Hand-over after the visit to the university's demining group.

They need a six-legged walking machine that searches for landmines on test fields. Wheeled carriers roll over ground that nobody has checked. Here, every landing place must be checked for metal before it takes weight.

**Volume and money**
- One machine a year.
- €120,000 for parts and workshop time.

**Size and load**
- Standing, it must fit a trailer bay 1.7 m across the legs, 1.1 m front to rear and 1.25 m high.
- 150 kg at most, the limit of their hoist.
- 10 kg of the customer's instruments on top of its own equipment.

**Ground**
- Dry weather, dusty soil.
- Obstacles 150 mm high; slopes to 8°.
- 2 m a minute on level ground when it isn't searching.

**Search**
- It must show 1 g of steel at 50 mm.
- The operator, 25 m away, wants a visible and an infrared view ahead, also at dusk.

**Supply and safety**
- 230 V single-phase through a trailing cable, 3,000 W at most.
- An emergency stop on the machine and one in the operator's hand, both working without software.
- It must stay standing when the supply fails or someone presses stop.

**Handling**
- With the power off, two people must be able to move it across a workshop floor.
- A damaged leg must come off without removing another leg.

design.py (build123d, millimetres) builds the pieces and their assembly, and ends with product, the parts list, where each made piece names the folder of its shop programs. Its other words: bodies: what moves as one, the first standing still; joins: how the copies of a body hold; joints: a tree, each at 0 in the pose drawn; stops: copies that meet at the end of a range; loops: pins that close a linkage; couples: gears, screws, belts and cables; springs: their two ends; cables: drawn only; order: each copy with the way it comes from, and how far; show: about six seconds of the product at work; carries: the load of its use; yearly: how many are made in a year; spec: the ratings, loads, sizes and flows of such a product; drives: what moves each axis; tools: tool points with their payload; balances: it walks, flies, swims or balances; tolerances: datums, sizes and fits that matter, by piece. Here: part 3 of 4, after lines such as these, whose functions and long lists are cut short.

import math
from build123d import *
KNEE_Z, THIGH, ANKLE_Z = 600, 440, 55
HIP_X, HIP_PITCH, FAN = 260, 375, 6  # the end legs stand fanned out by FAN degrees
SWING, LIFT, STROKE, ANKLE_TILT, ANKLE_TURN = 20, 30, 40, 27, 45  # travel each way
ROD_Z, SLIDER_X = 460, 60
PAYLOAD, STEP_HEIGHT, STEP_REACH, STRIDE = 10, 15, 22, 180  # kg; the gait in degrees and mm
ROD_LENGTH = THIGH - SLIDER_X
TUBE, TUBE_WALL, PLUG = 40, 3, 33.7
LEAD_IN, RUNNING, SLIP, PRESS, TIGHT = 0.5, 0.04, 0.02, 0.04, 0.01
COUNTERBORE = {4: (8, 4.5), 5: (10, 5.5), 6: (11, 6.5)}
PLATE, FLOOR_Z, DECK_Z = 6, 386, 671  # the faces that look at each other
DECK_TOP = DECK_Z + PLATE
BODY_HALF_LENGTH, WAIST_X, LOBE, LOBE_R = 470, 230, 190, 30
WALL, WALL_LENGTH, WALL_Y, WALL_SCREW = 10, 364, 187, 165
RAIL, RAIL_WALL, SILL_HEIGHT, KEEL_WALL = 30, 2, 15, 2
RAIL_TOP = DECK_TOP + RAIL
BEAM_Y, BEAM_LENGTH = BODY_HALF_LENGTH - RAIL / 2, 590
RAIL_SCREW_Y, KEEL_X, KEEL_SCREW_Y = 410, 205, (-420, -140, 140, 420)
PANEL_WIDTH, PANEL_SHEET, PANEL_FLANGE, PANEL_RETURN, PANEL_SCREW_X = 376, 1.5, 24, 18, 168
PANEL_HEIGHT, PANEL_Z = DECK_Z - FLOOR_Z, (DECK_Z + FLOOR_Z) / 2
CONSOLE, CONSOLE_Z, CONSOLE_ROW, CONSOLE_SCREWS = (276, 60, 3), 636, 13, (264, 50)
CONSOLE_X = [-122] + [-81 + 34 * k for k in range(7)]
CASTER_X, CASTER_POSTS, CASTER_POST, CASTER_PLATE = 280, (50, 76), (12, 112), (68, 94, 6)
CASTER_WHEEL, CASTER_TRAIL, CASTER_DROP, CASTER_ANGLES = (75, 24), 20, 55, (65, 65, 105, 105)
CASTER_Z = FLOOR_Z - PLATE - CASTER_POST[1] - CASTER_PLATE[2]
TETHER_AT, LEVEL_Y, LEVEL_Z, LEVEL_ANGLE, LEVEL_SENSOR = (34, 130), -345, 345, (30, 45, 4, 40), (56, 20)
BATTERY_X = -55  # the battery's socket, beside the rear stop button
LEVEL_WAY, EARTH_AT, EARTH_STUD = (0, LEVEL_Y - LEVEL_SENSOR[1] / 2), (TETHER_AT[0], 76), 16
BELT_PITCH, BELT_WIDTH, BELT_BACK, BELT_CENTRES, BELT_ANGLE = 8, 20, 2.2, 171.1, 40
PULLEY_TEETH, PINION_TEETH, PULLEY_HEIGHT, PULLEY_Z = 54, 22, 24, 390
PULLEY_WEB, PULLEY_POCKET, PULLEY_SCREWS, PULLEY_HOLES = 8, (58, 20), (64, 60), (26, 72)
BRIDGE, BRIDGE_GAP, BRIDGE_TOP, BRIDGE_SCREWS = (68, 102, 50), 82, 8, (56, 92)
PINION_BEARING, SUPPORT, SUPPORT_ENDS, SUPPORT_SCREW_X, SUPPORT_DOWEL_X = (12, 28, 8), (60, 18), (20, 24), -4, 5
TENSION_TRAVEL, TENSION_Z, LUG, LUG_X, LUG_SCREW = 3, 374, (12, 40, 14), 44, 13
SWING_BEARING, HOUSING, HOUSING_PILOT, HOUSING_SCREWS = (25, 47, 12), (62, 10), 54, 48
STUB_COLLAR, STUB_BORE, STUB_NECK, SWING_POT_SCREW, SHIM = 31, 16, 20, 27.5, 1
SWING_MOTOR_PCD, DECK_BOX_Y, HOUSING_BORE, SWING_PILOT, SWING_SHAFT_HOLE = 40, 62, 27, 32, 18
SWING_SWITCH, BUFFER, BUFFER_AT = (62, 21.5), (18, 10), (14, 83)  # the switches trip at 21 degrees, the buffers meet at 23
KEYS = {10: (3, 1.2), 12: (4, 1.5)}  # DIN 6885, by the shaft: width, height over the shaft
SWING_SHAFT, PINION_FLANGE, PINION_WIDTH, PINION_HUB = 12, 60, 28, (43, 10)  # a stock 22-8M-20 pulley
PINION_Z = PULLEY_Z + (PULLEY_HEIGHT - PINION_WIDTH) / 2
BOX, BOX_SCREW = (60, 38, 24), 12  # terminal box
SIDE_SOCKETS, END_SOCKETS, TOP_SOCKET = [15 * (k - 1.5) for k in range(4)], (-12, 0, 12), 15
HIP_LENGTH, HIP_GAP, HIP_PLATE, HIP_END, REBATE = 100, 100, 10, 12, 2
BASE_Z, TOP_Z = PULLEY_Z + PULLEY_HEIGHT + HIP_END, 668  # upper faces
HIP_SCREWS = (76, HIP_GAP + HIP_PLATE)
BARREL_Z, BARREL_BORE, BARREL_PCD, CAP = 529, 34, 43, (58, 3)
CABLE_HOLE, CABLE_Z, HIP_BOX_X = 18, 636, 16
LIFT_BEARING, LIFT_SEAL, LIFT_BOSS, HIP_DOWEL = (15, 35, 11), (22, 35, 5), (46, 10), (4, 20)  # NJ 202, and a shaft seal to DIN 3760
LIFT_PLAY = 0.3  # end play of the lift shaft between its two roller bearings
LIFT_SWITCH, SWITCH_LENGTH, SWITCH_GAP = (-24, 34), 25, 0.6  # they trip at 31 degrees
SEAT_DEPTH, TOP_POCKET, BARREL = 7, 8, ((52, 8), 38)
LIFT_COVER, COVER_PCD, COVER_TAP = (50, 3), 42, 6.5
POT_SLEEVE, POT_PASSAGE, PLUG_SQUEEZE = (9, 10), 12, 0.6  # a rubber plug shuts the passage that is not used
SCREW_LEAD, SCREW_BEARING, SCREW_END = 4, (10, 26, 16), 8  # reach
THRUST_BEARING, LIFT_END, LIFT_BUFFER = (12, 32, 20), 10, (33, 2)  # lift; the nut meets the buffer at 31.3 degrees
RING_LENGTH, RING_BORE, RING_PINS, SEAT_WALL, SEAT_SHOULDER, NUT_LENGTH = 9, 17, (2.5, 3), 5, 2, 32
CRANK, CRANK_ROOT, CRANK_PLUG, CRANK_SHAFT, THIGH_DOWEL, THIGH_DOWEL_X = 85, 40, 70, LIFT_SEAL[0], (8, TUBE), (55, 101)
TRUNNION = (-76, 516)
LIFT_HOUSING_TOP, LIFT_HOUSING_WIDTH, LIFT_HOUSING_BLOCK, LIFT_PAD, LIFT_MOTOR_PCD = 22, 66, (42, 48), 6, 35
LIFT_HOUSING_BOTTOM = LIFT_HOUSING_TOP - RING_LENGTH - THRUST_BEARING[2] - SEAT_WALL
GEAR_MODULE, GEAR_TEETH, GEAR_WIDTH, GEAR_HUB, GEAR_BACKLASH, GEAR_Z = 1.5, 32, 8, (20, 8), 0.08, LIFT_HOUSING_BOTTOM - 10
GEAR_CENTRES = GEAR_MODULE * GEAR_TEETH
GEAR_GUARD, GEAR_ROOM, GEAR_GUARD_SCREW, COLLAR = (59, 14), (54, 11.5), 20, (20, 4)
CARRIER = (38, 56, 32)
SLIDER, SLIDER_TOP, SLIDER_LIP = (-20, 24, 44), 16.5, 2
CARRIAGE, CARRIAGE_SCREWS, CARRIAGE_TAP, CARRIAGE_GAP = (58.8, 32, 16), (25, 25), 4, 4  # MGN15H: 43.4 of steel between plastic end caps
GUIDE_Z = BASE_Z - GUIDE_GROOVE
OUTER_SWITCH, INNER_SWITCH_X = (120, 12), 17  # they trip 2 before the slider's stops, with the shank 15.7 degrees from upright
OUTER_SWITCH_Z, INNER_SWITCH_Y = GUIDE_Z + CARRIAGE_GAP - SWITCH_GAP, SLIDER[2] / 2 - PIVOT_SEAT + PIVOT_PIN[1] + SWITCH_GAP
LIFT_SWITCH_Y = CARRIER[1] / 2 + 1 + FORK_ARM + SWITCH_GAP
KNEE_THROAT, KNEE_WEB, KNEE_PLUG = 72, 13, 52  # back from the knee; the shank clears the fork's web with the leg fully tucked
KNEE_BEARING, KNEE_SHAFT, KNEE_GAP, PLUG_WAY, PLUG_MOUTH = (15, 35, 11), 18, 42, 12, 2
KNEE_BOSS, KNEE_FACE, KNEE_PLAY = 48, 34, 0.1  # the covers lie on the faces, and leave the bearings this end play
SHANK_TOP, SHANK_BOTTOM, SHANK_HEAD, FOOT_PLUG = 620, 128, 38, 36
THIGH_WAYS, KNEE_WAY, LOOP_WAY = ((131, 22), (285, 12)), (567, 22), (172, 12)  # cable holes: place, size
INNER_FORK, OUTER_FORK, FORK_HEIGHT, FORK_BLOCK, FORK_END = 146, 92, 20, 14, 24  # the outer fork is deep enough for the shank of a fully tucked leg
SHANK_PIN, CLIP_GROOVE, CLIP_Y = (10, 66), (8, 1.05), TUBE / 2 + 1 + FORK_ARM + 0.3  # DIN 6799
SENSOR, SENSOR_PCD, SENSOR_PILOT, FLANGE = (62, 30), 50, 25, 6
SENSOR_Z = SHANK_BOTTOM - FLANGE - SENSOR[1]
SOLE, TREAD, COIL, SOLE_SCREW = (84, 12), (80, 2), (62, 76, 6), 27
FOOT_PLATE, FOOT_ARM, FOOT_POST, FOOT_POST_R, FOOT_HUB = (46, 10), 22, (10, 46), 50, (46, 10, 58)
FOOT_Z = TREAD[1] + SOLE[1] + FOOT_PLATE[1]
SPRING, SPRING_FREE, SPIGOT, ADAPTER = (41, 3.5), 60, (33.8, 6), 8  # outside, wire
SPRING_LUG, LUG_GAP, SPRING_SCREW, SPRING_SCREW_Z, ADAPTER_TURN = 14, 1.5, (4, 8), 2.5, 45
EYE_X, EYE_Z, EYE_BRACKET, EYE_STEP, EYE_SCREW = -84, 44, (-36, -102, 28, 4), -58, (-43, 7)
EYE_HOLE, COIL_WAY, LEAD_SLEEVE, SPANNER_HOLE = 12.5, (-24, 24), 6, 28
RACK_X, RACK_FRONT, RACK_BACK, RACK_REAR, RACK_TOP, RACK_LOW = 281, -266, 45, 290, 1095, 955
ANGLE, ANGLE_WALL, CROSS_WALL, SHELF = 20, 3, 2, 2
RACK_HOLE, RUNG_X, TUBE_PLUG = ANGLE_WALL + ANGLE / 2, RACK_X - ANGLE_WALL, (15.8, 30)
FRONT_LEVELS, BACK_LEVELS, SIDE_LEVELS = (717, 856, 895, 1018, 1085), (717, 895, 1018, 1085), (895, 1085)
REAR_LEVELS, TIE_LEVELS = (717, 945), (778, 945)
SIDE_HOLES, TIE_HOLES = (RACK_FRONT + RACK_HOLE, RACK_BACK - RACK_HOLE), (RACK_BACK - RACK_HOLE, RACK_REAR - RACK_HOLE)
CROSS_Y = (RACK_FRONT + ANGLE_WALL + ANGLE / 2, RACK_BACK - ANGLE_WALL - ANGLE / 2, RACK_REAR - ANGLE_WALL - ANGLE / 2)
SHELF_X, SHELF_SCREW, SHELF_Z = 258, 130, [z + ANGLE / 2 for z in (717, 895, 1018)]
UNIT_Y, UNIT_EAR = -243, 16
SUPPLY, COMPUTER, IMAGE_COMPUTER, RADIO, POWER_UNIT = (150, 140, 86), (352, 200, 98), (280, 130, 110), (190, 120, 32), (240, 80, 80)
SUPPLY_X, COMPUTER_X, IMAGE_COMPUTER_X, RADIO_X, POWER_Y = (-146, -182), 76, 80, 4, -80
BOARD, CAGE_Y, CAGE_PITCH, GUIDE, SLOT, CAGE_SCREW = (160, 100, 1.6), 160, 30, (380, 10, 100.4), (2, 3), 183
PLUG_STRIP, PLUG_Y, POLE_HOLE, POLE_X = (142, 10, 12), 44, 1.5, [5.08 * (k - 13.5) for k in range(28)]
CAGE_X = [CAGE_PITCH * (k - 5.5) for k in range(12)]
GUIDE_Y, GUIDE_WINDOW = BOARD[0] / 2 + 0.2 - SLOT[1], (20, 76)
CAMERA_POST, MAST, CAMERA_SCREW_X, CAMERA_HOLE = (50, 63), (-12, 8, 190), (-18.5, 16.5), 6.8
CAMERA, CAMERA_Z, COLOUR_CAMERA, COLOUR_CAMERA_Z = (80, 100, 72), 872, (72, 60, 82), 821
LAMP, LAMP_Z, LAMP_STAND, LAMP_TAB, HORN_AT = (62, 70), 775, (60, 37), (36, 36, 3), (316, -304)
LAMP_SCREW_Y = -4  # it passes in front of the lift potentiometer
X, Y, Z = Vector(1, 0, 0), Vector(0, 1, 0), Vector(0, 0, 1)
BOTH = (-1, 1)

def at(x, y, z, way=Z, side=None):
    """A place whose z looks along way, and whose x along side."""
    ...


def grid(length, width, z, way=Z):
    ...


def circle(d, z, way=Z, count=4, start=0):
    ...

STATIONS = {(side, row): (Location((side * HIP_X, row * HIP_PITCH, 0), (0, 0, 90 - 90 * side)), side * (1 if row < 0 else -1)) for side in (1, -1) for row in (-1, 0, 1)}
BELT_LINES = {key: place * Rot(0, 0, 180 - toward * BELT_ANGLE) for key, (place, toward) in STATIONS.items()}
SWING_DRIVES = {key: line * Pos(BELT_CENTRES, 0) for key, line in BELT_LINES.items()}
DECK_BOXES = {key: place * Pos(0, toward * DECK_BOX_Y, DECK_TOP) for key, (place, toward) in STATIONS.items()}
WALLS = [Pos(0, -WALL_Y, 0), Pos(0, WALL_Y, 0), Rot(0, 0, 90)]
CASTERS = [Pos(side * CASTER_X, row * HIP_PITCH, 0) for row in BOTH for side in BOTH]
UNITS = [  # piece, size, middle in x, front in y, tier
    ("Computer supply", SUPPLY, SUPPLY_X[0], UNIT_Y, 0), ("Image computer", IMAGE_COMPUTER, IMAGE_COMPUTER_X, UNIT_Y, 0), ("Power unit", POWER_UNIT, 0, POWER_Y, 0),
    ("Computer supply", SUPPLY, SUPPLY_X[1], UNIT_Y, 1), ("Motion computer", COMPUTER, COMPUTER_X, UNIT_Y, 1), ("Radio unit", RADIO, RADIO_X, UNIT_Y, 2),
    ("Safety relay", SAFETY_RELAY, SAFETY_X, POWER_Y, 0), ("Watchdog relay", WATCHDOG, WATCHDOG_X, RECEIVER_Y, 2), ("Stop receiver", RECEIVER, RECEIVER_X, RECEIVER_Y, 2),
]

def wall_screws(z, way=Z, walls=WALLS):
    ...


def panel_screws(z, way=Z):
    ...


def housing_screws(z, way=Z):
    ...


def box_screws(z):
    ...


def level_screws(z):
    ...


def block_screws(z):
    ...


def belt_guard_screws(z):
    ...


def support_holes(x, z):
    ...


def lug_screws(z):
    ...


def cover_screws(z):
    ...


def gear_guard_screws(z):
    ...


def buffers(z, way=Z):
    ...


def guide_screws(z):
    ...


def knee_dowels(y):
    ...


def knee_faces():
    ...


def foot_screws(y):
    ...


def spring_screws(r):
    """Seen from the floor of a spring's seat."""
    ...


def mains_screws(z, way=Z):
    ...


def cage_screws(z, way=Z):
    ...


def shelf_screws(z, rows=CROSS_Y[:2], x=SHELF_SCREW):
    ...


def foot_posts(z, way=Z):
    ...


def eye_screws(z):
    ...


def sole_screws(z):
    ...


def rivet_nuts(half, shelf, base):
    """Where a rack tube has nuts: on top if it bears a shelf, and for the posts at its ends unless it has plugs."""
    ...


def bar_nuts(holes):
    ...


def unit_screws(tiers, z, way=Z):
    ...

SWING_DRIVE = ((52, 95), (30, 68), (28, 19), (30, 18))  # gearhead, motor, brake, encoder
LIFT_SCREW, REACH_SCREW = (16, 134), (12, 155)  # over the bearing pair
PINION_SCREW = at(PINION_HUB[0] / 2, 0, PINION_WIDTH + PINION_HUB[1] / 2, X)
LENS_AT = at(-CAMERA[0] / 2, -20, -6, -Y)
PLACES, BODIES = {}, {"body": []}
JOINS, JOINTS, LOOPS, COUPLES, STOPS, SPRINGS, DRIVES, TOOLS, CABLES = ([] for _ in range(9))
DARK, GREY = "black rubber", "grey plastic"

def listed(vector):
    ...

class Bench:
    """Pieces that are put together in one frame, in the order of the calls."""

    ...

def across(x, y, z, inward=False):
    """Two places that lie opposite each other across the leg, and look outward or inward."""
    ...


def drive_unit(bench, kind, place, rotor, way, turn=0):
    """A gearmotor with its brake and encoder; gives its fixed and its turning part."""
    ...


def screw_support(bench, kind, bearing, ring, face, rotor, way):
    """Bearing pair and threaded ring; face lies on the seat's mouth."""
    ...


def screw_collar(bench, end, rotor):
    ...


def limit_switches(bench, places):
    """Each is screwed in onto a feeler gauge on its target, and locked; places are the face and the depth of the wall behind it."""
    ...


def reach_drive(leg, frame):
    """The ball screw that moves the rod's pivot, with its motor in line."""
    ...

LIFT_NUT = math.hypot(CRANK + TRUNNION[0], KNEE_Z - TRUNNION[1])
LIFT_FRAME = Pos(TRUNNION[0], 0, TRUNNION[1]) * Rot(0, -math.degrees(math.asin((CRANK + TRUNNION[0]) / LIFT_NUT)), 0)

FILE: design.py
def lift_drive(leg, frame):
    """The rocking ball screw that works the crank, with its motor beside it."""
    bench = Bench(f"{leg} lift drive", frame * LIFT_FRAME, f"{leg} lift housing")
    rotor, pinion, carrier = f"{leg} lift screw", f"{leg} lift output", f"{leg} lift nut"
    face = Pos(0, 0, LIFT_HOUSING_TOP)
    housing = bench.put("Lift housing", Location())
    ring = screw_support(bench, "Thrust bearing", THRUST_BEARING, "Thrust ring", face, rotor, Z)
    bench.put("Lift buffer", face, glue=ring)
    spindle = Bench(f"{leg} lift spindle", bench.frame, carrier)
    screw, nut = spindle.unit([("Lift screw", face * Pos(0, 0, -RING_LENGTH), rotor), ("Lift nut", Pos(0, 0, LIFT_NUT + CARRIER[2] / 2 - 10), None)], Z)
    nut_carrier = spindle.put("Nut carrier", Pos(0, 0, LIFT_NUT), travel=100)
    screw_collar(spindle, face * Pos(0, 0, LIFT_SCREW[1] - RING_LENGTH), rotor)
    bench.mount(spindle, Z, 60)
    bench.put("Thrust nut", at(0, 0, LIFT_HOUSING_BOTTOM + SEAT_WALL, -Z), body=rotor)
    half_tooth = 180 + 180 / GEAR_TEETH
    motor, output = drive_unit(bench, "Lift", Pos(-GEAR_CENTRES, 0, LIFT_HOUSING_BOTTOM + LIFT_PAD), pinion, Z, half_tooth)
    bench.screws("Countersunk screw", 4, 12, [Pos(-GEAR_CENTRES, 0) * hole for hole in circle(LIFT_MOTOR_PCD, LIFT_HOUSING_BOTTOM, -Z, start=45)])
    gears = []
    for place, body in ((Pos(0, 0, GEAR_Z), rotor), (Pos(-GEAR_CENTRES, 0, GEAR_Z) * Rot(0, 0, half_tooth), pinion)):
        gears.append(bench.put("Lift gear", place, -Z, 30, body))
        bench.screws("Set screw", 4, 5, [place * at(LIFT_END / 2 + KEYS[LIFT_END][1] + 5, 0, -GEAR_HUB[1] / 2, X)], body)  # on the key
    bench.put("Gear guard", Pos(0, 0, LIFT_HOUSING_BOTTOM), -Z, 30)
    bench.screws("Button screw", 4, 20, gear_guard_screws(LIFT_HOUSING_BOTTOM - GEAR_GUARD[1]))
    bench.joint(f"{leg} trunnion", "hinge", f"{leg} hip", bench.body, (0, 0, 0), Y)
    travel = bench.joint(carrier, "slide", bench.body, carrier, (0, 0, LIFT_NUT), Z)
    bench.joint(rotor, "hinge", bench.body, rotor, (0, 0, 0), Z)
    bench.joint(pinion, "hinge", bench.body, pinion, (-GEAR_CENTRES, 0, 0), Z)
    LOOPS.append({"between": [carrier, f"{leg} thigh"], "at": bench.point(0, 0, LIFT_NUT), "axis": bench.way(Y)})
    COUPLES.append({"follows": rotor, "drive": travel, "ratio": -360 / SCREW_LEAD, "between": [screw, nut], "unit": True})
    COUPLES.append({"follows": pinion, "drive": rotor, "ratio": -1, "between": gears[::-1]})
    # 0.205 N m x 26 x 0.79 on a lead of 4 at 0.9 gives 5950 N: 500 N m with the thigh level, 420 at full lift. The lone leg of a tripod,
    # with payload and less its own weight, asks 295 when level, and 412 at full lift with its shank leaning 15 degrees and 200 N sideways. The limit of 7.5 A gives 7100 N.
    DRIVES.append({"joint": f"{leg} lift", "by": [motor, output], "rated": 420, "peak": 500, "speed": 12, "brake": True})
    return bench, housing, nut_carrier


def sleeved_shaft(bench, piece, place, end, travel, body=None):
    """A joint's shaft; the rubber sleeve in its end drives the potentiometer and spares its bush. Gives the sleeve."""
    shaft = bench.put(piece, place, travel=travel, body=body)
    return bench.put("Potentiometer sleeve", place * Pos(0, 0, end - POT_SLEEVE[1]), travel=20, body=body, press=shaft)


def potentiometer(bench, place, sleeve, body):
    pot = Bench(f"potentiometer {len(PLACES.get('Potentiometer', [])) + 1}", bench.frame * place, bench.body)
    _, rotor = pot.unit([("Potentiometer", Location(), None), ("Potentiometer shaft", Location(), body)], Z)
    pot.put("Potentiometer nut", Location(), -Z, 20)  # it locks the zero
    bench.mount(pot, (place * Pos(Z)).position - place.position, 30)
    JOINS.append([rotor, sleeve, "press"])  # the knurled end goes in by finger force


def rod(leg, frame):
    bench = Bench(f"{leg} rod", frame * Pos(SLIDER_X, 0, ROD_Z), f"{leg} rod")
    middle = (INNER_FORK + ROD_LENGTH - OUTER_FORK) / 2
    bench.put("Rod", at(middle, 0, 0, X))
    for piece, place, length, gap, way in (("Inner fork", Location(), INNER_FORK, SLIDER[2] + 2, -X), ("Outer fork", Pos(ROD_LENGTH, 0) * Rot(0, 0, 180), OUTER_FORK, TUBE + 2, X)):
        bench.put("Jam nut", place * at(length, 0, 0, X), way, 30)
        bench.bushes(bench.put(piece, place, way, 30), [place * bush for bush in across(0, gap / 2, 0, inward=True)])
    bench.joint(f"{leg} rod", "hinge", f"{leg} slider", bench.body, (0, 0, 0), -Y)
    LOOPS.append({"between": [bench.body, f"{leg} shank"], "at": bench.point(ROD_LENGTH, 0, 0), "axis": bench.way(Y)})
    return bench


def foot(leg, frame):
    """Force sensor, ankle and sensing foot, on the plug that goes into the shank."""
    bench, shank = Bench(f"{leg} foot", frame * Pos(THIGH, 0, 0), f"{leg} foot"), f"{leg} shank"
    bench.put("Shank foot", Pos(0, 0, SHANK_BOTTOM), body=shank)
    bench.put("Force sensor", Pos(0, 0, SENSOR_Z), -Z, body=shank)
    bench.screws("Screw", 5, 12, circle(SENSOR_PCD, SHANK_BOTTOM), shank)
    bench.put("Ankle adapter", Pos(0, 0, SENSOR_Z) * Rot(0, 0, ADAPTER_TURN), -Z, body=shank)
    bench.screws("Screw", 5, 16, circle(SENSOR_PCD, SENSOR_Z - ADAPTER, -Z), shank)
    # The socket's mouth is the tilt stop. On the sole's edge the lone leg puts 43 N m on it: 250 MPa in the stud's hardened neck.
    bench.unit([("Ball stud", Pos(0, 0, ANKLE_Z), shank), ("Ball socket", Pos(0, 0, ANKLE_Z), None)], -Z)
    spring = bench.put("Ankle spring", Pos(0, 0, FOOT_Z + FOOT_HUB[1]), -Z, 90)
    # The spring twists as the hip swings over the standing foot (1.5 N m at 35 degrees), and turns the foot back in the air.
    # Two set screws clamp each end coil: at 1500 N they hold 15 N m.
    clamps = spring_screws(SPRING[0] / 2 + SPRING_SCREW[1])
    bench.screws("Set screw", *SPRING_SCREW, [Rot(0, 0, ADAPTER_TURN) * at(0, 0, SENSOR_Z - ADAPTER, -Z) * screw for screw in clamps], shank)
    hub = bench.put("Foot hub", Pos(0, 0, FOOT_Z), -Z)
    bench.screws("Set screw", *SPRING_SCREW, [Pos(0, 0, FOOT_Z + FOOT_HUB[1]) * screw for screw in clamps])
    pad = Bench(f"{leg} sole", bench.frame, bench.body)
    sole = pad.put("Sole", Pos(0, 0, TREAD[1]))
    pad.put("Search coil", Pos(0, 0, TREAD[1]), -Z)
    TOOLS.append({"on": pad.put("Tread", Location(), -Z, glue=sole), "at": pad.point(0, 0, 0), "payload_kg": 0})
    pad.put("Lead sleeve", Pos(*COIL_WAY, TREAD[1] + SOLE[1]), travel=20, press=sole)
    pad.put("Foot plate", Pos(0, 0, FOOT_Z))
    pad.several("Sole screw", sole_screws(FOOT_Z), 45)
    pad.several("Foot post", foot_posts(FOOT_Z), 20)
    pad.screws("Screw", 5, 20, foot_posts(FOOT_Z - FOOT_PLATE[1], -Z))
    pad.put("Eye bracket", Pos(0, 0, FOOT_Z))
    pad.screws("Button screw", 4, 12, eye_screws(FOOT_Z + EYE_BRACKET[3]))
    pad.put("Optical sensor", Pos(EYE_X, 0, EYE_Z), -Z)
    pad.put("Eye nut", Pos(EYE_X, 0, EYE_Z + EYE_BRACKET[3]))
    bench.mount(pad, -Z, 70)
    bench.put("Ankle nut", at(0, 0, FOOT_Z - FOOT_PLATE[1], -Z), travel=25)  # through the sole; it alone holds the foot
    tilt, turn = [-ANKLE_TILT, ANKLE_TILT], [-ANKLE_TURN, ANKLE_TURN]
    bench.joint(f"{leg} ankle", "ball", shank, bench.body, (0, 0, ANKLE_Z), Z, range={"tilt": tilt, "lean": tilt, "turn": turn}, holds_by=[spring, hub], after={f"{leg} lift": LIFT / 2})
    SPRINGS.append({"copy": spring, "from": [bench.body, bench.point(0, 0, FOOT_Z + FOOT_HUB[1])], "to": [shank, bench.point(0, 0, SENSOR_Z - ADAPTER)]})
    return bench


def lower_leg(leg, frame):
    bench = Bench(f"{leg} lower leg", frame, f"{leg} shank")
    shank = bench.put("Shank", at(THIGH, 0, KNEE_Z, X, -Z))
    for piece, (z, _) in (("Large grommet", KNEE_WAY), ("Grommet", LOOP_WAY)):
        bench.put(piece, at(THIGH - TUBE / 2, 0, z, -X), travel=15, snap=shank)
    bench.put("Shank head", Pos(THIGH, 0, KNEE_Z), glue=shank)  # lined up by the knee shaft while the epoxy sets
    bench.mount(foot(leg, frame), -Z, 45)
    bench.screws("Button screw", 4, 12, [Pos(THIGH, 0, SHANK_BOTTOM) * hole for s in BOTH for hole in foot_screws(s * TUBE / 2)])
    bench.joint(f"{leg} knee", "hinge", f"{leg} thigh", bench.body, (THIGH, 0, KNEE_Z), -Y)
    return bench, shank


def knee(hip, leg, near):
    """The shaft goes through fork and shank, and the bearings follow from outside."""
    bench, shank = Bench(hip.name, hip.frame * Pos(THIGH, 0, KNEE_Z), f"{leg} thigh"), f"{leg} shank"
    bench.steps = hip.steps
    sleeve = sleeved_shaft(bench, "Knee shaft", at(0, 0, 0, near * Y, Z), KNEE_GAP / 2 + KNEE_BEARING[2], 75, shank)
    for s, face in zip(BOTH, knee_faces()):
        bench.bearing("Knee bearing", at(0, s * KNEE_GAP / 2, 0, s * Y), shank, None, s * Y)
        bench.put("Knee cover" if s == near else "Knee cap", face, travel=20)
        bench.screws("Button screw", 3, 8, [face * hole for hole in cover_screws(LIFT_COVER[1])])
    bench.screws("Set screw", 6, 12, [Pos(0, 0, KNEE_SHAFT / 2 - 1 + 12)], shank)
    potentiometer(bench, at(0, near * (KNEE_FACE + LIFT_COVER[1]), 0, near * Y), sleeve, shank)

def build_leg(leg, frame, near):
    """A whole leg with its hip frame; near is the side that carries the terminal box."""
    hip, thigh, slider = Bench(f"{leg} leg", frame, f"{leg} hip"), f"{leg} thigh", f"{leg} slider"
    hip.joint(f"{leg} lift", "hinge", hip.body, thigh, (0, 0, KNEE_Z), -Y, range=[-LIFT, LIFT])
    base = hip.put("Hip base", Pos(0, 0, BASE_Z))
    # The forks pass the leg's sideways flex to the carriage as yaw: 20 N m on the slope and 30 at the swing's peak, against its static 58.
    hip.unit([("Guide rail", Pos(0, 0, GUIDE_Z), None), ("Guide carriage", Pos(SLIDER_X, 0, GUIDE_Z), slider)], Z)
    hip.screws("Screw", 4, 12, guide_screws(BASE_Z - HIP_END + COUNTERBORE[4][1]))
    limit_switches(hip, [(at(*OUTER_SWITCH, OUTER_SWITCH_Z, -Z), OUTER_SWITCH_Z - BASE_Z + HIP_END)])  # it sees the carriage's steel
    drive, sliding = reach_drive(leg, frame)
    hip.mount(drive, Z, 60)
    hip.screws("Screw", 6, 16, block_screws(BASE_Z - HIP_END + COUNTERBORE[6][1]))
    hip.screws("Screw", 3, 40, [Pos(SLIDER_X, 0) * hole for hole in grid(*CARRIAGE_SCREWS, ROD_Z + SLIDER_TOP)], slider)
    hip.mount(rod(leg, frame), Z, 80)
    hip.pivots(sliding, SLIDER_X, SLIDER[2] / 2, ROD_Z, slider)
    drive, housing, carrier = lift_drive(leg, frame)
    hip.mount(drive, Z, 80)
    hip.pivots(housing, TRUNNION[0], LIFT_HOUSING_WIDTH / 2, TRUNNION[1], f"{leg} lift housing")
    crank = Bench(f"{leg} crank", frame * Pos(0, 0, KNEE_Z), thigh)
    lever = crank.put("Crank", Location())
    crank.bushes(lever, across(-CRANK, CARRIER[1] / 2 + 1, 0, inward=True))
    sleeve = sleeved_shaft(crank, "Lift shaft", at(0, 0, 0, -near * Y, -Z), (HIP_GAP - LIFT_PLAY) / 2 + SEAT_DEPTH, 100)
    crank.screws("Set screw", 6, 10, [at(0, 0, 1 - CRANK_SHAFT / 2 - 10, -Z)])
    hip.mount(crank, X, 80)
    hip.pivots(carrier, -CRANK, CARRIER[1] / 2, KNEE_Z, f"{leg} lift nut")
    for s, piece in zip(BOTH, ("Right hip plate", "Left hip plate")):
        plate, outside = Bench(f"{leg} plate {s}", frame, hip.body), s * (HIP_GAP / 2 + HIP_PLATE)
        wall = plate.put(piece, Pos(0, s * HIP_GAP / 2, KNEE_Z))
        # At full lift a bearing carries 4430 N of its static 10200. The inner rings' ribs lie on the shaft's shoulders, so each takes the thrust one way.
        ring = at(0, s * (HIP_GAP / 2 + SEAT_DEPTH - LIFT_BEARING[2]), KNEE_Z, s * Y)
        outer, _ = plate.unit([("Lift bearing outer ring", ring, None), ("Lift bearing inner ring", ring * Pos(0, 0, -LIFT_PLAY / 2), thigh)], -s * Y, 40)
        JOINS.append([outer, wall, "press"])
        plate.put("Lift seal", at(0, s * (HIP_GAP / 2 - LIFT_BOSS[1] + LEAD_IN), KNEE_Z, s * Y), -s * Y, 20, press=wall)
        if s == near:
            plate.put("Blanking plug", at(0, outside, KNEE_Z, s * Y), travel=15, press=wall)
        cap = at(0, outside, BARREL_Z, s * Y, -s * X)
        if s < 0:
            plate.put("Hip barrel", at(0, 0, BARREL_Z, -Y), Y)
        hip.mount(plate, s * Y, 130)
        hip.put("Hip cap", cap)
        hip.screws("Button screw", 4, 20, [cap * hole for hole in circle(BARREL_PCD, CAP[1], count=3, start=-90)])
    for s in BOTH:
        hip.put("Hip dowel", Pos(0, s * HIP_SCREWS[1] / 2, BASE_Z - HIP_END), -Z, 30, press=base)
    grip = HIP_END - COUNTERBORE[5][1]
    hip.screws("Screw", 5, 16, grid(*HIP_SCREWS, BASE_Z - grip, -Z))
    top = Bench(f"{leg} hip top", frame * Pos(0, 0, TOP_Z), hip.body)
    lid = top.put("Hip top", Location())
    upper_stub = top.put("Upper stub", Location(), press=lid)
    hip.mount(top, Z, 30)
    hip.screws("Screw", 5, 16, grid(*HIP_SCREWS, TOP_Z - COUNTERBORE[5][1]))
    wheel = Bench(f"{leg} pulley", frame * Pos(0, 0, PULLEY_Z), hip.body)
    pulley = wheel.put("Hip pulley", Location())
    wheel.put("Lower stub", Location(), -Z, press=pulley)
    hip.mount(wheel, -Z, 30)
    hip.screws("Screw", 6, 16, grid(*PULLEY_SCREWS, PULLEY_Z + PULLEY_HEIGHT - PULLEY_WEB, -Z))
    outside = HIP_GAP / 2 + HIP_PLATE
    cover = at(0, -near * outside, KNEE_Z, -near * Y, -near * X)
    hip.put("Lift cover", cover, travel=20)
    potentiometer(hip, cover * Pos(0, 0, LIFT_COVER[1]), sleeve, thigh)
    hip.screws("Button screw", 3, 8, [cover * hole for hole in cover_screws(LIFT_COVER[1])])
    targets = [(LIFT_SWITCH[0], LIFT_SWITCH_Y, KNEE_Z + s * LIFT_SWITCH[1]) for s in BOTH] + [(INNER_SWITCH_X, INNER_SWITCH_Y, ROD_Z)]  # the crank's arm, a pivot pin's end
    limit_switches(hip, [(at(x, near * y, z, near * Y), outside - y) for x, y, z in targets])
    box = at(HIP_BOX_X, near * outside, CABLE_Z, near * Y)
    hip.put("Terminal box", box)
    hip.screws("Screw", 4, 30, [box * hole for hole in box_screws(BOX[2] - 4)])
    beam = hip.put("Thigh", Pos(0, 0, KNEE_Z), X, 90, thigh, glue=lever)  # with epoxy in the gap
    dowels = hip.several("Thigh dowel", [at(x, -TUBE / 2, KNEE_Z, Y) for x in THIGH_DOWEL_X], 50, thigh)
    JOINS.extend([dowel, holder, "press"] for dowel in dowels for holder in (lever, beam))
    for piece, (x, _) in zip(("Large grommet", "Grommet"), THIGH_WAYS):
        hip.put(piece, at(x, 0, KNEE_Z - TUBE / 2, -Z), travel=15, body=thigh, snap=beam)
    fork = hip.put("Knee fork", Pos(THIGH, 0, KNEE_Z), X, body=thigh, glue=beam)
    # The swing's peak twists the thigh with 112 N m: 85 MPa in the fork's arms, and 90 under the four dowels if they alone carried it.
    dowels = hip.several("Knee dowel", [Pos(THIGH, 0, KNEE_Z) * hole for hole in knee_dowels(-TUBE / 2)], 50, thigh)
    JOINS.extend([dowel, holder, "press"] for dowel in dowels for holder in (fork, beam))
    lower, shank = lower_leg(leg, frame)
    hip.mount(lower, X, 90)
    knee(hip, leg, near)
    pin = hip.put("Shank pin", at(THIGH, 0, ROD_Z, Y), travel=70, body=f"{leg} shank", press=shank)
    for place in across(THIGH, CLIP_Y + SLIP, ROD_Z):
        hip.put("Clip", place, -X, 20, f"{leg} shank", snap=pin)
    return hip, pulley, upper_stub


def bearing_housing(leg, place, name):
    bench = Bench(f"{leg} {name} housing", place)
    housing = bench.put("Bearing housing", Location())
    outer, _ = bench.bearing("Swing bearing", Pos(0, 0, -PLATE), f"{leg} hip", None, -Z)
    JOINS.append([outer, housing, "press"])
    return bench


def swing_drive(leg, place):
    """The gearmotor on its bridge. The belt is slipped over the pinion's free end before the support closes it in."""
    bench, rotor = Bench(f"{leg} swing drive", place * Pos(0, 0, FLOOR_Z)), f"{leg} swing output"
    bench.put("Motor bridge", Location())
    motor, output = drive_unit(bench, "Swing", Pos(0, 0, BRIDGE[2]), rotor, Z)
    bench.screws("Countersunk screw", 5, 16, circle(SWING_MOTOR_PCD, BRIDGE[2] - BRIDGE_TOP, -Z, start=45))
    pinion = bench.put("Swing pinion", Pos(0, 0, PINION_Z - FLOOR_Z), -Z, body=rotor)
    bench.screws("Set screw", 6, 12, [Pos(SWING_SHAFT / 2 + KEYS[SWING_SHAFT][1] + 12 - PINION_HUB[0] / 2, 0, PINION_Z - FLOOR_Z) * PINION_SCREW], rotor)  # on the key
    belt = bench.copy("Belt", Pos(-BELT_CENTRES, 0, PULLEY_Z + (PULLEY_HEIGHT - BELT_WIDTH) / 2 - FLOOR_Z))
    bench.steps.append({"put": [belt], "in_place": "threaded"})
    end = Bench(f"{leg} pinion support", bench.frame)
    support = end.put("Pinion support", Location())
    outer, _ = end.bearing("Pinion bearing", Pos(0, 0, -PINION_BEARING[2]), rotor, None, Z)
    bench.mount(end, -Z, 30)
    dowels = bench.several("Hip dowel", support_holes(SUPPORT_DOWEL_X, HIP_DOWEL[1] / 2), 35)
    JOINS.extend([copy, support, "press"] for copy in (outer, *dowels))
    bench.screws("Screw", 5, 30, support_holes(SUPPORT_SCREW_X, -SUPPORT[1]))
    bench.joint(rotor, "hinge", "body", rotor, (0, 0, 0), Z)
    # At the peak the belt pulls 1310 N on nine teeth; two thirds of that go into the support's bearing.
    DRIVES.append({"joint": f"{leg} swing", "by": [motor, output], "rated": 65, "peak": 90, "speed": 30, "brake": True})
    return bench, pinion, belt


def caster(robot, number, place, angle):
    bench, fork, wheel = Bench(f"caster {number}", place * Pos(0, 0, CASTER_Z)), f"caster fork {number}", f"caster wheel {number}"
    bench.steps = robot.steps
    bench.put("Caster plate", Location(), -Z)
    bench.screws("Button screw", 6, 16, grid(*CASTER_POSTS, 0, -Z))
    turned = Rot(0, 0, angle)
    bench.unit([("Caster stem", Location(), None), ("Caster fork", turned, fork), ("Caster wheel", turned * at(CASTER_TRAIL, 0, -CASTER_DROP, Y), wheel)], -Z)
    bench.put("Caster nut", Pos(0, 0, CASTER_PLATE[2]), travel=20)
    bench.joint(fork, "hinge", "body", fork, (0, 0, 0), Z)
    Bench("", bench.frame * turned).joint(wheel, "hinge", fork, wheel, (CASTER_TRAIL, 0, -CASTER_DROP), Y)


def panel(piece, s):
    bench = Bench(piece.lower(), at(0, s * BODY_HALF_LENGTH, PANEL_Z, -s * Y, s * X))
    tray = bench.put(piece, Location())
    nuts = bench.several("Clinch nut M5", [at(i * PANEL_SCREW_X, j * (PANEL_HEIGHT / 2 - PANEL_SHEET), RAIL / 2, -j * Y) for j in BOTH for i in BOTH], 10)
    JOINS.extend([nut, tray, "press"] for nut in nuts)
    if s > 0:
        bench.put("Stop button", at(0, CONSOLE_Z - PANEL_Z - 30, 0, -Z))
        bench.put("Stop button nut", Pos(0, CONSOLE_Z - PANEL_Z - 30, PANEL_SHEET))
        bench.put("Battery socket", at(BATTERY_X, CONSOLE_Z - PANEL_Z - 30, 0, -Z))
        bench.put("Socket nut", Pos(BATTERY_X, CONSOLE_Z - PANEL_Z - 30, PANEL_SHEET))
        return bench
    face = at(0, CONSOLE_Z - PANEL_Z, 0, -Z, -X)
    nuts = bench.several("Clinch nut M4", [Pos(0, CONSOLE_Z - PANEL_Z) * hole for hole in grid(*CONSOLE_SCREWS, PANEL_SHEET)], 10)
    JOINS.extend([nut, tray, "press"] for nut in nuts)
    console = Bench("console", bench.frame * face)
    console.put("Console", Location())
    console.several("Indicator", [Pos(x, CONSOLE_ROW, CONSOLE[2]) for x in CONSOLE_X], 20)
    toggles = [Pos(x, -CONSOLE_ROW, CONSOLE[2]) * Rot(0, 0, 90) for x in CONSOLE_X]
    console.step([console.copy("Toggle switch", place) for place in toggles], console.way(-Z), 25)
    console.several("Toggle nut", toggles, 20)
    bench.mount(console, -Z, 30)
    bench.screws("Button screw", 4, 8, [face * hole for hole in grid(*CONSOLE_SCREWS, CONSOLE[2])])
    return bench


def card_place(x):
    """A card stands across the cage, with its parts toward the robot's middle."""
    s = 1 if x > 0 else -1
    return at(x + s * BOARD[2] / 2, CAGE_Y, SHELF_Z[0] + SHELF + BOARD[1] / 2, -s * X, -s * Y)


def card_cage(bench):
    floor = SHELF_Z[0] + SHELF
    for s in BOTH:
        bench.put("Card guide", Pos(0, CAGE_Y + s * GUIDE_Y, floor) * Rot(0, 0, 90 - 90 * s))
    bench.screws("Button screw", 4, 10, cage_screws(SHELF_Z[0], -Z))
    for k, x in enumerate(CAGE_X):
        card = Bench(f"card {k + 1}", card_place(x))
        board = card.put("Driver board" if (k < 6) == (k % 2 == 0) else "Detector board", Location())
        card.put("Plug strip", Pos(0, PLUG_Y, BOARD[2]), solder=board)
        bench.mount(card, Z, 120)
    for s in BOTH:
        bench.put("Card keeper", Pos(0, CAGE_Y + s * (GUIDE_Y + GUIDE[1] / 2), floor + GUIDE[2]))
    bench.screws("Button screw", 4, 10, cage_screws(floor + GUIDE[2] + SHELF))


def nutted(robot, piece, place, nuts, travel=60, nut="Rivet nut", join="crimp"):
    """A tube, bar or shelf that gets its nuts before it is put in."""
    bench = Bench(f"{piece.lower()} {len(PLACES.get(piece, [])) + 1}", place)
    holder = bench.put(piece, Location())
    JOINS.extend([copy, holder, join] for copy in bench.several(nut, nuts, 15))
    robot.mount(bench, Z, travel)


def rack(robot):
    faces = (RACK_FRONT, RACK_BACK, RACK_REAR)
    half = lambda row: RACK_X + (2 * ANGLE_WALL if row == 2 else 0)

    def rung(row, z):
        shelf, base = z + ANGLE / 2 in SHELF_Z, z == FRONT_LEVELS[0] or row == 2
        piece = "Rear tube" if row == 2 else "Base tube" if base else "Shelf tube" if shelf else "Cross tube"
        bench = Bench(f"rung {row + 1} at {z}", Pos(0, CROSS_Y[row], z - ANGLE / 2) * Rot(0, 0, 180 if row else 0))
        holder = bench.put(piece, Location())
        JOINS.extend([nut, holder, "crimp"] for nut in bench.several("Rivet nut", rivet_nuts(half(row) - 2 * ANGLE_WALL, shelf, base), 15))
        JOINS.extend([plug, holder, "glue"] for plug in bench.several("Tube plug", [at(s * RUNG_X, 0, ANGLE / 2, s * X) for s in BOTH if not base], 40))
        robot.mount(bench, Z, 260)

    def cross(row, z):
        robot.screws("Button screw", 4, 10, [at(s * (half(row) - RACK_HOLE), faces[row], z, Y if row else -Y) for s in BOTH])

    def units(tier):
        for piece, size, x, y, level in UNITS:
            if level == tier:
                robot.put(piece, Pos(x, y, SHELF_Z[tier] + SHELF), travel=130)
        robot.screws("Button screw", 4, 6, unit_screws((tier,), SHELF_Z[tier] + SHELF + 2))

    for row in range(3):
        rung(row, FRONT_LEVELS[0])
    robot.screws("Screw", 4, 10, shelf_screws(RAIL_TOP + CROSS_WALL, CROSS_Y, WALL_SCREW))
    bottom = Bench("bottom shelf")
    shelf = bottom.put("Bottom shelf", Pos(0, 0, SHELF_Z[0]))
    JOINS.extend([nut, shelf, "press"] for nut in bottom.several("Clinch nut M4", unit_screws((0,), SHELF_Z[0], -Z), 15))
    card_cage(bottom)
    robot.mount(bottom, Z, 40)
    robot.screws("Button screw", 4, 8, shelf_screws(SHELF_Z[0] + SHELF, CROSS_Y))
    units(0)
    for row, piece in enumerate(("Front post", "Back post", "Low post")):
        for s in BOTH:
            robot.put(piece, Pos(s * half(row), faces[row], RAIL_TOP) * Rot(0, 0, {(-1, False): 0, (1, False): 90, (1, True): 180, (-1, True): 270}[s, row > 0]), travel=40)
        cross(row, FRONT_LEVELS[0])
    for z in sorted({*FRONT_LEVELS[1:], *TIE_LEVELS}):
        for row, levels in enumerate((FRONT_LEVELS, BACK_LEVELS, REAR_LEVELS)):
            if z in levels:
                rung(row, z)
                if row == 2:
                    cross(row, z)
                elif z not in SIDE_LEVELS:
                    robot.screws("Button screw", 4, 16, [at(s * RACK_X, CROSS_Y[row], z, s * X) for s in BOTH])
        if z in TIE_LEVELS:
            for s in BOTH:
                nutted(robot, "Tie bar", Pos(s * RACK_X - (s < 0) * ANGLE_WALL, 0, z), bar_nuts(TIE_HOLES), 250, "Flush nut", "press")
                robot.screws("Button screw", 4, 6, [at(s * half(2), TIE_HOLES[1], z, s * X), at(s * (RACK_X - ANGLE_WALL), TIE_HOLES[0], z, -s * X)])
        if z in SIDE_LEVELS:
            for s in BOTH:
                robot.put("Side bar", Pos(s * RACK_X - (s < 0) * ANGLE_WALL, 0, z), s * X, 30)
                robot.screws("Button screw", 4, 20, [at(s * (RACK_X + ANGLE_WALL), y, z, s * X) for y in SIDE_HOLES])
        if z + ANGLE / 2 in SHELF_Z:
            tier = SHELF_Z.index(z + ANGLE / 2)
            nutted(robot, "Shelf", Pos(0, 0, SHELF_Z[tier]), unit_screws((tier,), 0, -Z), 220, "Clinch nut M4", "press")
            robot.screws("Button screw", 4, 8, shelf_screws(z + ANGLE / 2 + SHELF))
            units(tier)


def front_fittings(robot):
    post = Bench("front fittings", Pos(0, -BEAM_Y, RAIL_TOP))
    post.steps = robot.steps
    post.put("Camera post", Location())
    post.screws("Screw", 5, 80, [Pos(x, 0, CAMERA_POST[1]) for x in CAMERA_SCREW_X])
    high, low = CAMERA_Z + 6 - RAIL_TOP, COLOUR_CAMERA_Z - 6 - RAIL_TOP
    post.unit([("Infrared camera", Pos(MAST[0], 0, high), None), ("Camera lens", Pos(MAST[0], 0, high) * LENS_AT, None)], -X)
    post.put("Colour camera", Pos(MAST[1], 0, low), X)
    post.several("Camera screw", [at(MAST[1], 0, high, X), at(MAST[0], 0, low, -X)], 35)
    for s in BOTH:
        tab = at(s * HIP_X, -RAIL / 2, -RAIL / 2, -Y)
        post.put("Lamp tab", tab, travel=20)
        post.screws("Button screw", 4, 10, [tab * Pos(0, 0, LAMP_TAB[2])])
        post.put("Lamp stand", Pos(s * HIP_X, 0, 0))
        post.unit([("Lamp", Pos(s * HIP_X, 0, LAMP_STAND[1]), None), ("Lamp lens", at(s * HIP_X, -10, LAMP_Z - RAIL_TOP, -Y), None)], Z)
    robot.put("Horn", Pos(*HORN_AT, DECK_TOP))


def build_robot():
    robot, under = Bench("robot"), FLOOR_Z - PLATE
    floor = robot.put("Floor plate", Pos(0, 0, FLOOR_Z))
    for wall in WALLS:
        robot.put("Bulkhead", wall * Pos(0, 0, PANEL_Z))
    robot.screws("Screw", 5, 16, wall_screws(under, -Z))
    for s in BOTH:
        robot.put("Keel", Pos(s * KEEL_X, 0, under - SILL_HEIGHT) * Rot(0, 0, 90), -Z)
    robot.screws("Screw", 5, 8, [at(s * KEEL_X, y, under - KEEL_WALL, -Z) for s in BOTH for y in KEEL_SCREW_Y])
    robot.put("Tether socket", at(*TETHER_AT, under, -Z))
    robot.put("Socket nut", Pos(*TETHER_AT, FLOOR_Z))
    robot.put("Earth stud", at(*EARTH_AT, under, -Z), travel=45)
    robot.put("Earth nut", Pos(*EARTH_AT, FLOOR_Z), travel=25)  # on a toothed washer and the earth wire's ring terminal
    spine = at(WALL / 2, 0, PANEL_Z, X)
    robot.put("Mains supply", spine, travel=30)
    robot.screws("Screw", 4, 16, [spine * hole for hole in mains_screws(-WALL, -Z)])
    robot.put("Lead sleeve", Pos(*LEVEL_WAY, FLOOR_Z), travel=20, press=floor)
    robot.put("Level bracket", Pos(0, LEVEL_Y, under), -Z)
    robot.screws("Button screw", 4, 10, level_screws(under - LEVEL_ANGLE[2]))
    robot.put("Attitude sensor", at(0, LEVEL_Y, LEVEL_Z, -Y))
    robot.screws("Button screw", 6, 35, [at(0, LEVEL_Y - LEVEL_SENSOR[1], LEVEL_Z, -Y)])
    robot.put("Level nut", at(0, LEVEL_Y + LEVEL_ANGLE[2], LEVEL_Z, Y), travel=20)
    robot.several("Caster post", [place * hole for place in CASTERS for hole in grid(*CASTER_POSTS, under, -Z)], 20)
    robot.screws("Countersunk screw", 6, 16, [place * hole for place in CASTERS for hole in grid(*CASTER_POSTS, FLOOR_Z)])
    stubs = {}
    for (side, row), leg in LEGS.items():
        line, (station, toward) = BELT_LINES[side, row], STATIONS[side, row]
        lug = SWING_DRIVES[side, row] * Pos(LUG_X, 0, under)
        robot.put("Tension lug", lug, -Z, 20)
        robot.screws("Screw", 5, 20, [lug * hole for hole in lug_screws(-LUG[2])])
        drive, pinion, belt = swing_drive(leg, SWING_DRIVES[side, row])
        robot.mount(drive, Z, 60)
        guard = robot.copy("Belt guard", line * Pos(0, 0, FLOOR_Z))
        robot.steps.append({"put": [guard], "path": [robot.way(-20 * X, line), robot.way(60 * Z)]})  # down into the belt, then under the bridge
        robot.screws("Button screw", 5, 30, [line * hole for hole in belt_guard_screws(FLOOR_Z + PULLEY_HEIGHT)])
        fan, near = side * row * FAN, -side if row > 0 else side
        frame = station * Rot(0, 0, fan)
        # Neighbouring feet can meet within these ranges; the controller keeps them apart.
        swing = Bench("", station).joint(f"{leg} swing", "hinge", "body", f"{leg} hip", (0, 0, KNEE_Z), Z, range=[-SWING - fan, SWING - fan])
        hip, pulley, stubs[leg] = build_leg(leg, frame, near)
        robot.mount(hip, Z, 320)  # its pulley drops into the slack belt
        COUPLES.append({"follows": f"{leg} swing output", "drive": swing, "between": [pinion, pulley], "belt": belt})
        robot.mount(bearing_housing(leg, station * at(0, 0, under, -Z), "lower"), -Z, 130)
        robot.screws("Screw", 6, 16, [station * hole for hole in housing_screws(under - HOUSING[1], -Z)])
        leg_cables(leg, station, frame, toward, near)
    deck = Bench("deck")
    TOOLS.append({"on": deck.put("Deck plate", Pos(0, 0, DECK_Z)), "at": [0, 0, DECK_TOP], "payload_kg": PAYLOAD})
    deck.several("Swing buffer", buffers(DECK_Z, -Z), 20)
    deck.screws("Button screw", 6, 16, buffers(DECK_Z - BUFFER[1], -Z))
    robot.mount(deck, Z, 60)
    robot.screws("Screw", 5, 16, wall_screws(DECK_TOP, walls=WALLS[2:]))
    for (side, row), leg in LEGS.items():
        station, drive = STATIONS[side, row][0], SWING_DRIVES[side, row]
        robot.put("Swing shim", station * Pos(0, 0, DECK_Z - SHIM), travel=45, body=f"{leg} hip")  # chosen for an end play of 0.1
        robot.mount(bearing_housing(leg, station * Pos(0, 0, DECK_TOP), "upper"), Z, 50)
        robot.screws("Screw", 6, 16, [station * hole for hole in housing_screws(DECK_TOP + HOUSING[1])])
        robot.screws("Screw", 6, 30, [drive * at(LUG_X + LUG[0] / 2, 0, TENSION_Z, X)])  # it draws the belt to 700 N a span, and stays in
        robot.several("Flange screw", [drive * hole for hole in grid(*BRIDGE_SCREWS, under, -Z)], 40)
        pot = station * Pos(0, 0, DECK_TOP + HOUSING[1])
        _, rotor = robot.unit([("Swing potentiometer", pot, None), ("Swing potentiometer rotor", pot, f"{leg} hip")], Z, 30)
        JOINS.append([rotor, stubs[leg], "clamp"])
        robot.screws("Screw", 3, 8, [pot * Pos(s * SWING_POT_SCREW, 0, 3) for s in BOTH])
        limit_switches(robot, [(station * Pos(SWING_SWITCH[0], s * SWING_SWITCH[1], TOP_Z + SWITCH_GAP), DECK_TOP - TOP_Z - SWITCH_GAP) for s in BOTH])
        robot.put("Terminal box", DECK_BOXES[side, row])
        robot.screws("Screw", 4, 25, [DECK_BOXES[side, row] * hole for hole in box_screws(BOX[2] - 4)])
    for s in BOTH:
        nutted(robot, "Deck rail", Pos(s * WALL_SCREW, 0, DECK_TOP) * Rot(0, 0, 90), [at(y, 0, RAIL) for y in CROSS_Y])
    robot.screws("Screw", 5, 20, wall_screws(DECK_TOP + RAIL_WALL, walls=WALLS[:2]))
    robot.screws("Screw", 6, 10, [at(s * WALL_SCREW, y, DECK_TOP + RAIL_WALL) for s in BOTH for y in (-RAIL_SCREW_Y, 0, RAIL_SCREW_Y)])
    for s, piece in zip(BOTH, ("Front panel", "Rear panel")):
        robot.mount(panel(piece, s), s * Y, 80)
        robot.put("Deck beam", Pos(0, s * BEAM_Y, DECK_TOP))
        robot.put("Sill", Pos(0, s * BEAM_Y, under - SILL_HEIGHT), -Z)
    robot.screws("Screw", 5, 40, panel_screws(RAIL_TOP))
    robot.screws("Screw", 5, 25, panel_screws(under - SILL_HEIGHT, -Z))
    front_fittings(robot)
    robot.screws("Screw", 6, 85, [at(s * HIP_X, LAMP_SCREW_Y - BEAM_Y, DECK_Z, -Z) for s in BOTH])
    for number, (place, angle) in enumerate(zip(CASTERS, CASTER_ANGLES), 1):
        caster(robot, number, place, angle)
    rack(robot)
    body_cables()
    return robot.steps


# ======================================================================== cables
# The trunks are moulded into their boxes. They, and the leads of foot and coil, are drawn through stubs, grommets and sleeves with bare
# crimp contacts, which then click into their keyed plugs. Each is tied to the frame every 150; plugs and ties are not drawn


def cable(d, finish, *runs):
    """A cable through corners, which are rounded to more than three diameters. Each run is a body, a frame and corners in it."""
    corners = [(body, (frame * Pos(*corner)).position) for body, frame, *rest in runs for corner in rest]
    ways = [(b - a).normalized() for (_, a), (_, b) in zip(corners, corners[1:])]
    through = [(*corners[0], ways[0])]
    for (body, corner), before, after in zip(corners[1:], ways, ways[1:]):
        reach = 3.3 * d * math.tan(math.radians(before.get_angle(after)) / 2)
        through += [(body, corner - before * reach, before), (body, corner + after * reach, after)]
    through.append((*corners[-1], ways[-1]))
    CABLES.append({"d": d, "finish": finish, "through": [[body, listed(point), listed(way)] for body, point, way in through]})


def leg_cables(leg, station, frame, toward, near):
    hip, thigh, shank, pad = (f"{leg} {link}" for link in ("hip", "thigh", "shank", "foot"))
    deck = lambda *corners: ("body", station, *[(x, toward * y, z) for x, y, z in corners])
    on = lambda body, *corners: (body, frame, *[(x, near * y, z) for x, y, z in corners])
    box_top, box_z, face = DECK_TOP + BOX[2], DECK_TOP + BOX[2] / 2, HIP_GAP / 2 + HIP_PLATE
    inboard, outboard, below, box_y = HIP_BOX_X - BOX[0] / 2, HIP_BOX_X + BOX[0] / 2, CABLE_Z - BOX[1] / 2, face + BOX[2] / 2
    # from the box on the deck: swing motor, its potentiometer and limit switches, and power and signals down the hollow stub
    motor = (-BELT_CENTRES * math.cos(math.radians(BELT_ANGLE)), BELT_CENTRES * math.sin(math.radians(BELT_ANGLE)))
    x, encoder = SIDE_SOCKETS[1], FLOOR_Z + BRIDGE[2] + sum(length for _, length in SWING_DRIVE) - SWING_DRIVE[3][1] / 2
    cable(6, DARK, deck((x, DECK_BOX_Y + BOX[1] / 2, box_z), (x, motor[1], box_z), (x, motor[1], encoder), (motor[0] + SWING_DRIVE[3][0] / 2, motor[1], encoder)))
    cable(3, DARK, deck((x, 21.8, box_z + 3), (x, DECK_BOX_Y - BOX[1] / 2, box_z)))
    for s in BOTH:
        switch, y = (SWING_SWITCH[0], s * SWING_SWITCH[1]), DECK_BOX_Y + s * END_SOCKETS[2]
        cable(3, DARK, deck((*switch, TOP_Z + SWITCH_GAP + SWITCH_LENGTH), (*switch, 710), (44, y, 710), (44, y, box_z), (BOX[0] / 2, y, box_z)))
    for s, finish in zip(BOTH, (DARK, GREY)):
        x = s * 3.8
        cable(7, finish, deck((s * TOP_SOCKET, DECK_BOX_Y, box_top), (s * TOP_SOCKET, DECK_BOX_Y, 728), (x, 0, 728)), on(hip, (x, 0, CABLE_Z + 1), (x, face, CABLE_Z + 1)))
    # from the box on the hip frame: both motors with brakes and encoders, the lift potentiometer and four limit switches
    housing = lambda *corners: (f"{leg} lift housing", frame * LIFT_FRAME, *[(x, near * y, z) for x, y, z in corners])
    under, (low, level, high) = [HIP_BOX_X + x for x in SIDE_SOCKETS], (CABLE_Z + z for z in END_SOCKETS)
    cable(6, DARK, on(hip, (inboard, box_y, high), (-45, box_y, high)), housing((-GEAR_CENTRES + 8, 62, 110), (-GEAR_CENTRES, 36, 122), (-GEAR_CENTRES, 16, 122)))
    cable(6, DARK, on(hip, (under[0], box_y, below), (under[0], box_y + 6, 580), (-70, 68, 505), (-130, 40, 490), (-183, 0, 500), (-183, 0, ROD_Z + 14)))
    pot = -face - LIFT_COVER[1] - 8
    cable(3, DARK, on(hip, (0, pot, KNEE_Z + 11), (0, pot, CABLE_Z - 6), (0, face, CABLE_Z - 6)))
    tail = LIFT_SWITCH_Y + SWITCH_LENGTH
    cable(3, DARK, on(hip, (LIFT_SWITCH[0], tail, KNEE_Z + LIFT_SWITCH[1]), (LIFT_SWITCH[0], box_y + 1, level), (inboard, box_y + 1, level)))
    cable(3, DARK, on(hip, (LIFT_SWITCH[0], tail, KNEE_Z - LIFT_SWITCH[1]), (LIFT_SWITCH[0], box_y + 2, KNEE_Z - LIFT_SWITCH[1]), (under[1], box_y, 595), (under[1], box_y, below)))
    tail = INNER_SWITCH_Y + SWITCH_LENGTH
    cable(3, DARK, on(hip, (INNER_SWITCH_X, tail, ROD_Z), (INNER_SWITCH_X, tail + 12, ROD_Z), (under[2], box_y, 590), (under[2], box_y, below)))
    cable(3, DARK, (hip, frame, (*OUTER_SWITCH, OUTER_SWITCH_Z - SWITCH_LENGTH), (*OUTER_SWITCH, 391)), on(hip, (80, 20, 391), (70, 66, 391), (under[3], box_y, 470), (under[3], box_y, below)))
    # inside thigh and shank to the force sensor's socket; the knee potentiometer's lead leaves the thigh before the knee
    (entry, _), (leave, _), socket = THIGH_WAYS[0], THIGH_WAYS[1], (THIGH - SENSOR[0] / 2 - 6, 0, SENSOR_Z + SENSOR[1] / 2)
    inward = lambda y: ((entry - 20, y, 561.5), (entry + 18.5, y, KNEE_Z))
    coil = [(182 + 21 * k, 12 * i, KNEE_Z + 12 * j) for k, (i, j) in enumerate(((1, 1), (-1, 1), (-1, -1), (1, -1), (1, 1)))]  # a springy coil with 35 of slack; the knee draws 27 each way
    cable(7, GREY, on(hip, (outboard, box_y, low), (outboard + 22, box_y, low)), on(thigh, (80, 50, 550), *inward(-1), *coil, (297, 0, KNEE_Z), (THIGH - KNEE_THROAT + 12, 0, KNEE_Z)),
          on(shank, (THIGH - 10, 0, 562), (THIGH - 10, 0, 430), (THIGH + 8, 0, 330), (THIGH + 8, 0, LOOP_WAY[0]), (THIGH - 86, 0, LOOP_WAY[0]), (THIGH - 86, 0, socket[2]), socket))
    pot = KNEE_FACE + LIFT_COVER[1] + 8
    cable(3, DARK, on(hip, (outboard, box_y, high), (outboard + 30, box_y + 7, high)), on(thigh, (88, 56, 556), *inward(4.5), (190, 0, 598), (leave - 28, 0, 598), (leave, 0, 588), (leave, 0, 565), (THIGH - 60, pot, 565), (THIGH, pot, 565), (THIGH, pot, KNEE_Z - 11)))
    # from that socket to the optical sensor and the search coil, each in a loop that leaves 40 of slack with the ankle tilted and turned to its ends
    lower = lambda body, *corners: (body, frame * Pos(THIGH, 0, 0), *corners)
    cable(3, DARK, lower(shank, (-34, -8, socket[2]), (-38, -46, socket[2])), lower(pad, (EYE_X, -44, 98), (EYE_X, 0, 90), (EYE_X, 0, EYE_Z + 11)))
    cable(3, DARK, lower(shank, (-34, 8, socket[2]), (-40, 50, socket[2])), lower(pad, (-56, 58, 62), (*COIL_WAY, 42), (*COIL_WAY, TREAD[1] + COIL[2])))


POWER_TOP = SHELF_Z[0] + SHELF + POWER_UNIT[2]
STRIP_TOP = SHELF_Z[0] + SHELF + BOARD[1] / 2 + PLUG_Y + PLUG_STRIP[1] / 2


def harness(d, finish, *corners):
    cable(d, finish, ("body", Location(), *corners))


def card_cables(x, d):
    """A card's supply from the power unit and its control lead from the motion computer; gives the x of its plug strip."""
    strip = x - math.copysign(BOARD[2] / 2 + PLUG_STRIP[2] / 2, x)
    harness(d, DARK, (0.6 * x, -20, POWER_TOP), (0.6 * x, -20, 856), (strip, 104, 856), (strip, 104, STRIP_TOP))
    back = COMPUTER_X + 0.8 * x
    harness(4, GREY, (back, UNIT_Y + COMPUTER[1], 950), (back, 10, 950), (strip, 122, 930), (strip, 122, STRIP_TOP))
    return strip

def deck_cables(number, side, row):
    """From a leg's box on the deck: power to its driver card, the coil's lead to its detector card, and signals to the motion computer."""
    y, face = DECK_BOXES[side, row].position.Y, side * (HIP_X - BOX[0] / 2)
    along = -1 if row > 0 else 1
    driver, detector = (card_cables(side * CAGE_X[k - 2 * row], d) for k, d in ((9, 8), (8, 4)))
    lane, riser, high = side * (220 if row == 0 else 208), 175 + 25 * row, 884 + 12 * row
    harness(10, DARK, (face, y + 10 * along, 684), (lane - side * 6, y + 28 * along, 684), (lane, riser, 684), (lane, riser, high), (driver, riser, high), (driver, riser, STRIP_TOP))
    harness(4, GREY, (face, y, 696), (lane, y + 14 * along, 696), (lane, riser + 12, 696), (lane, riser + 12, high), (detector, riser + 12, high), (detector, riser + 12, STRIP_TOP))
    socket, (a, b) = COMPUTER_X + 44 + 20.3 * number, (6.5 * f(math.tau * number / 6) for f in (math.cos, math.sin))
    tail = [(side * 130, y - 8 * along, 713), (side * 190, y - 8 * along, 713), (face, y - 8 * along, 692)]
    run = [(34 + a, -310 + b, 716)] if row < 0 else [(34 + a, -310 + b, 690), (34 + a + 62 * row, y - 8 * along, 690)]
    harness(6, "dark grey plastic", (socket, UNIT_Y - 6, 976), (socket, -284, 976), (116 + a, -290 + b, 926 - a), (52 + a, -300 + b, 867 - a), (34 + a, -310 + b, 795), *run, *tail)
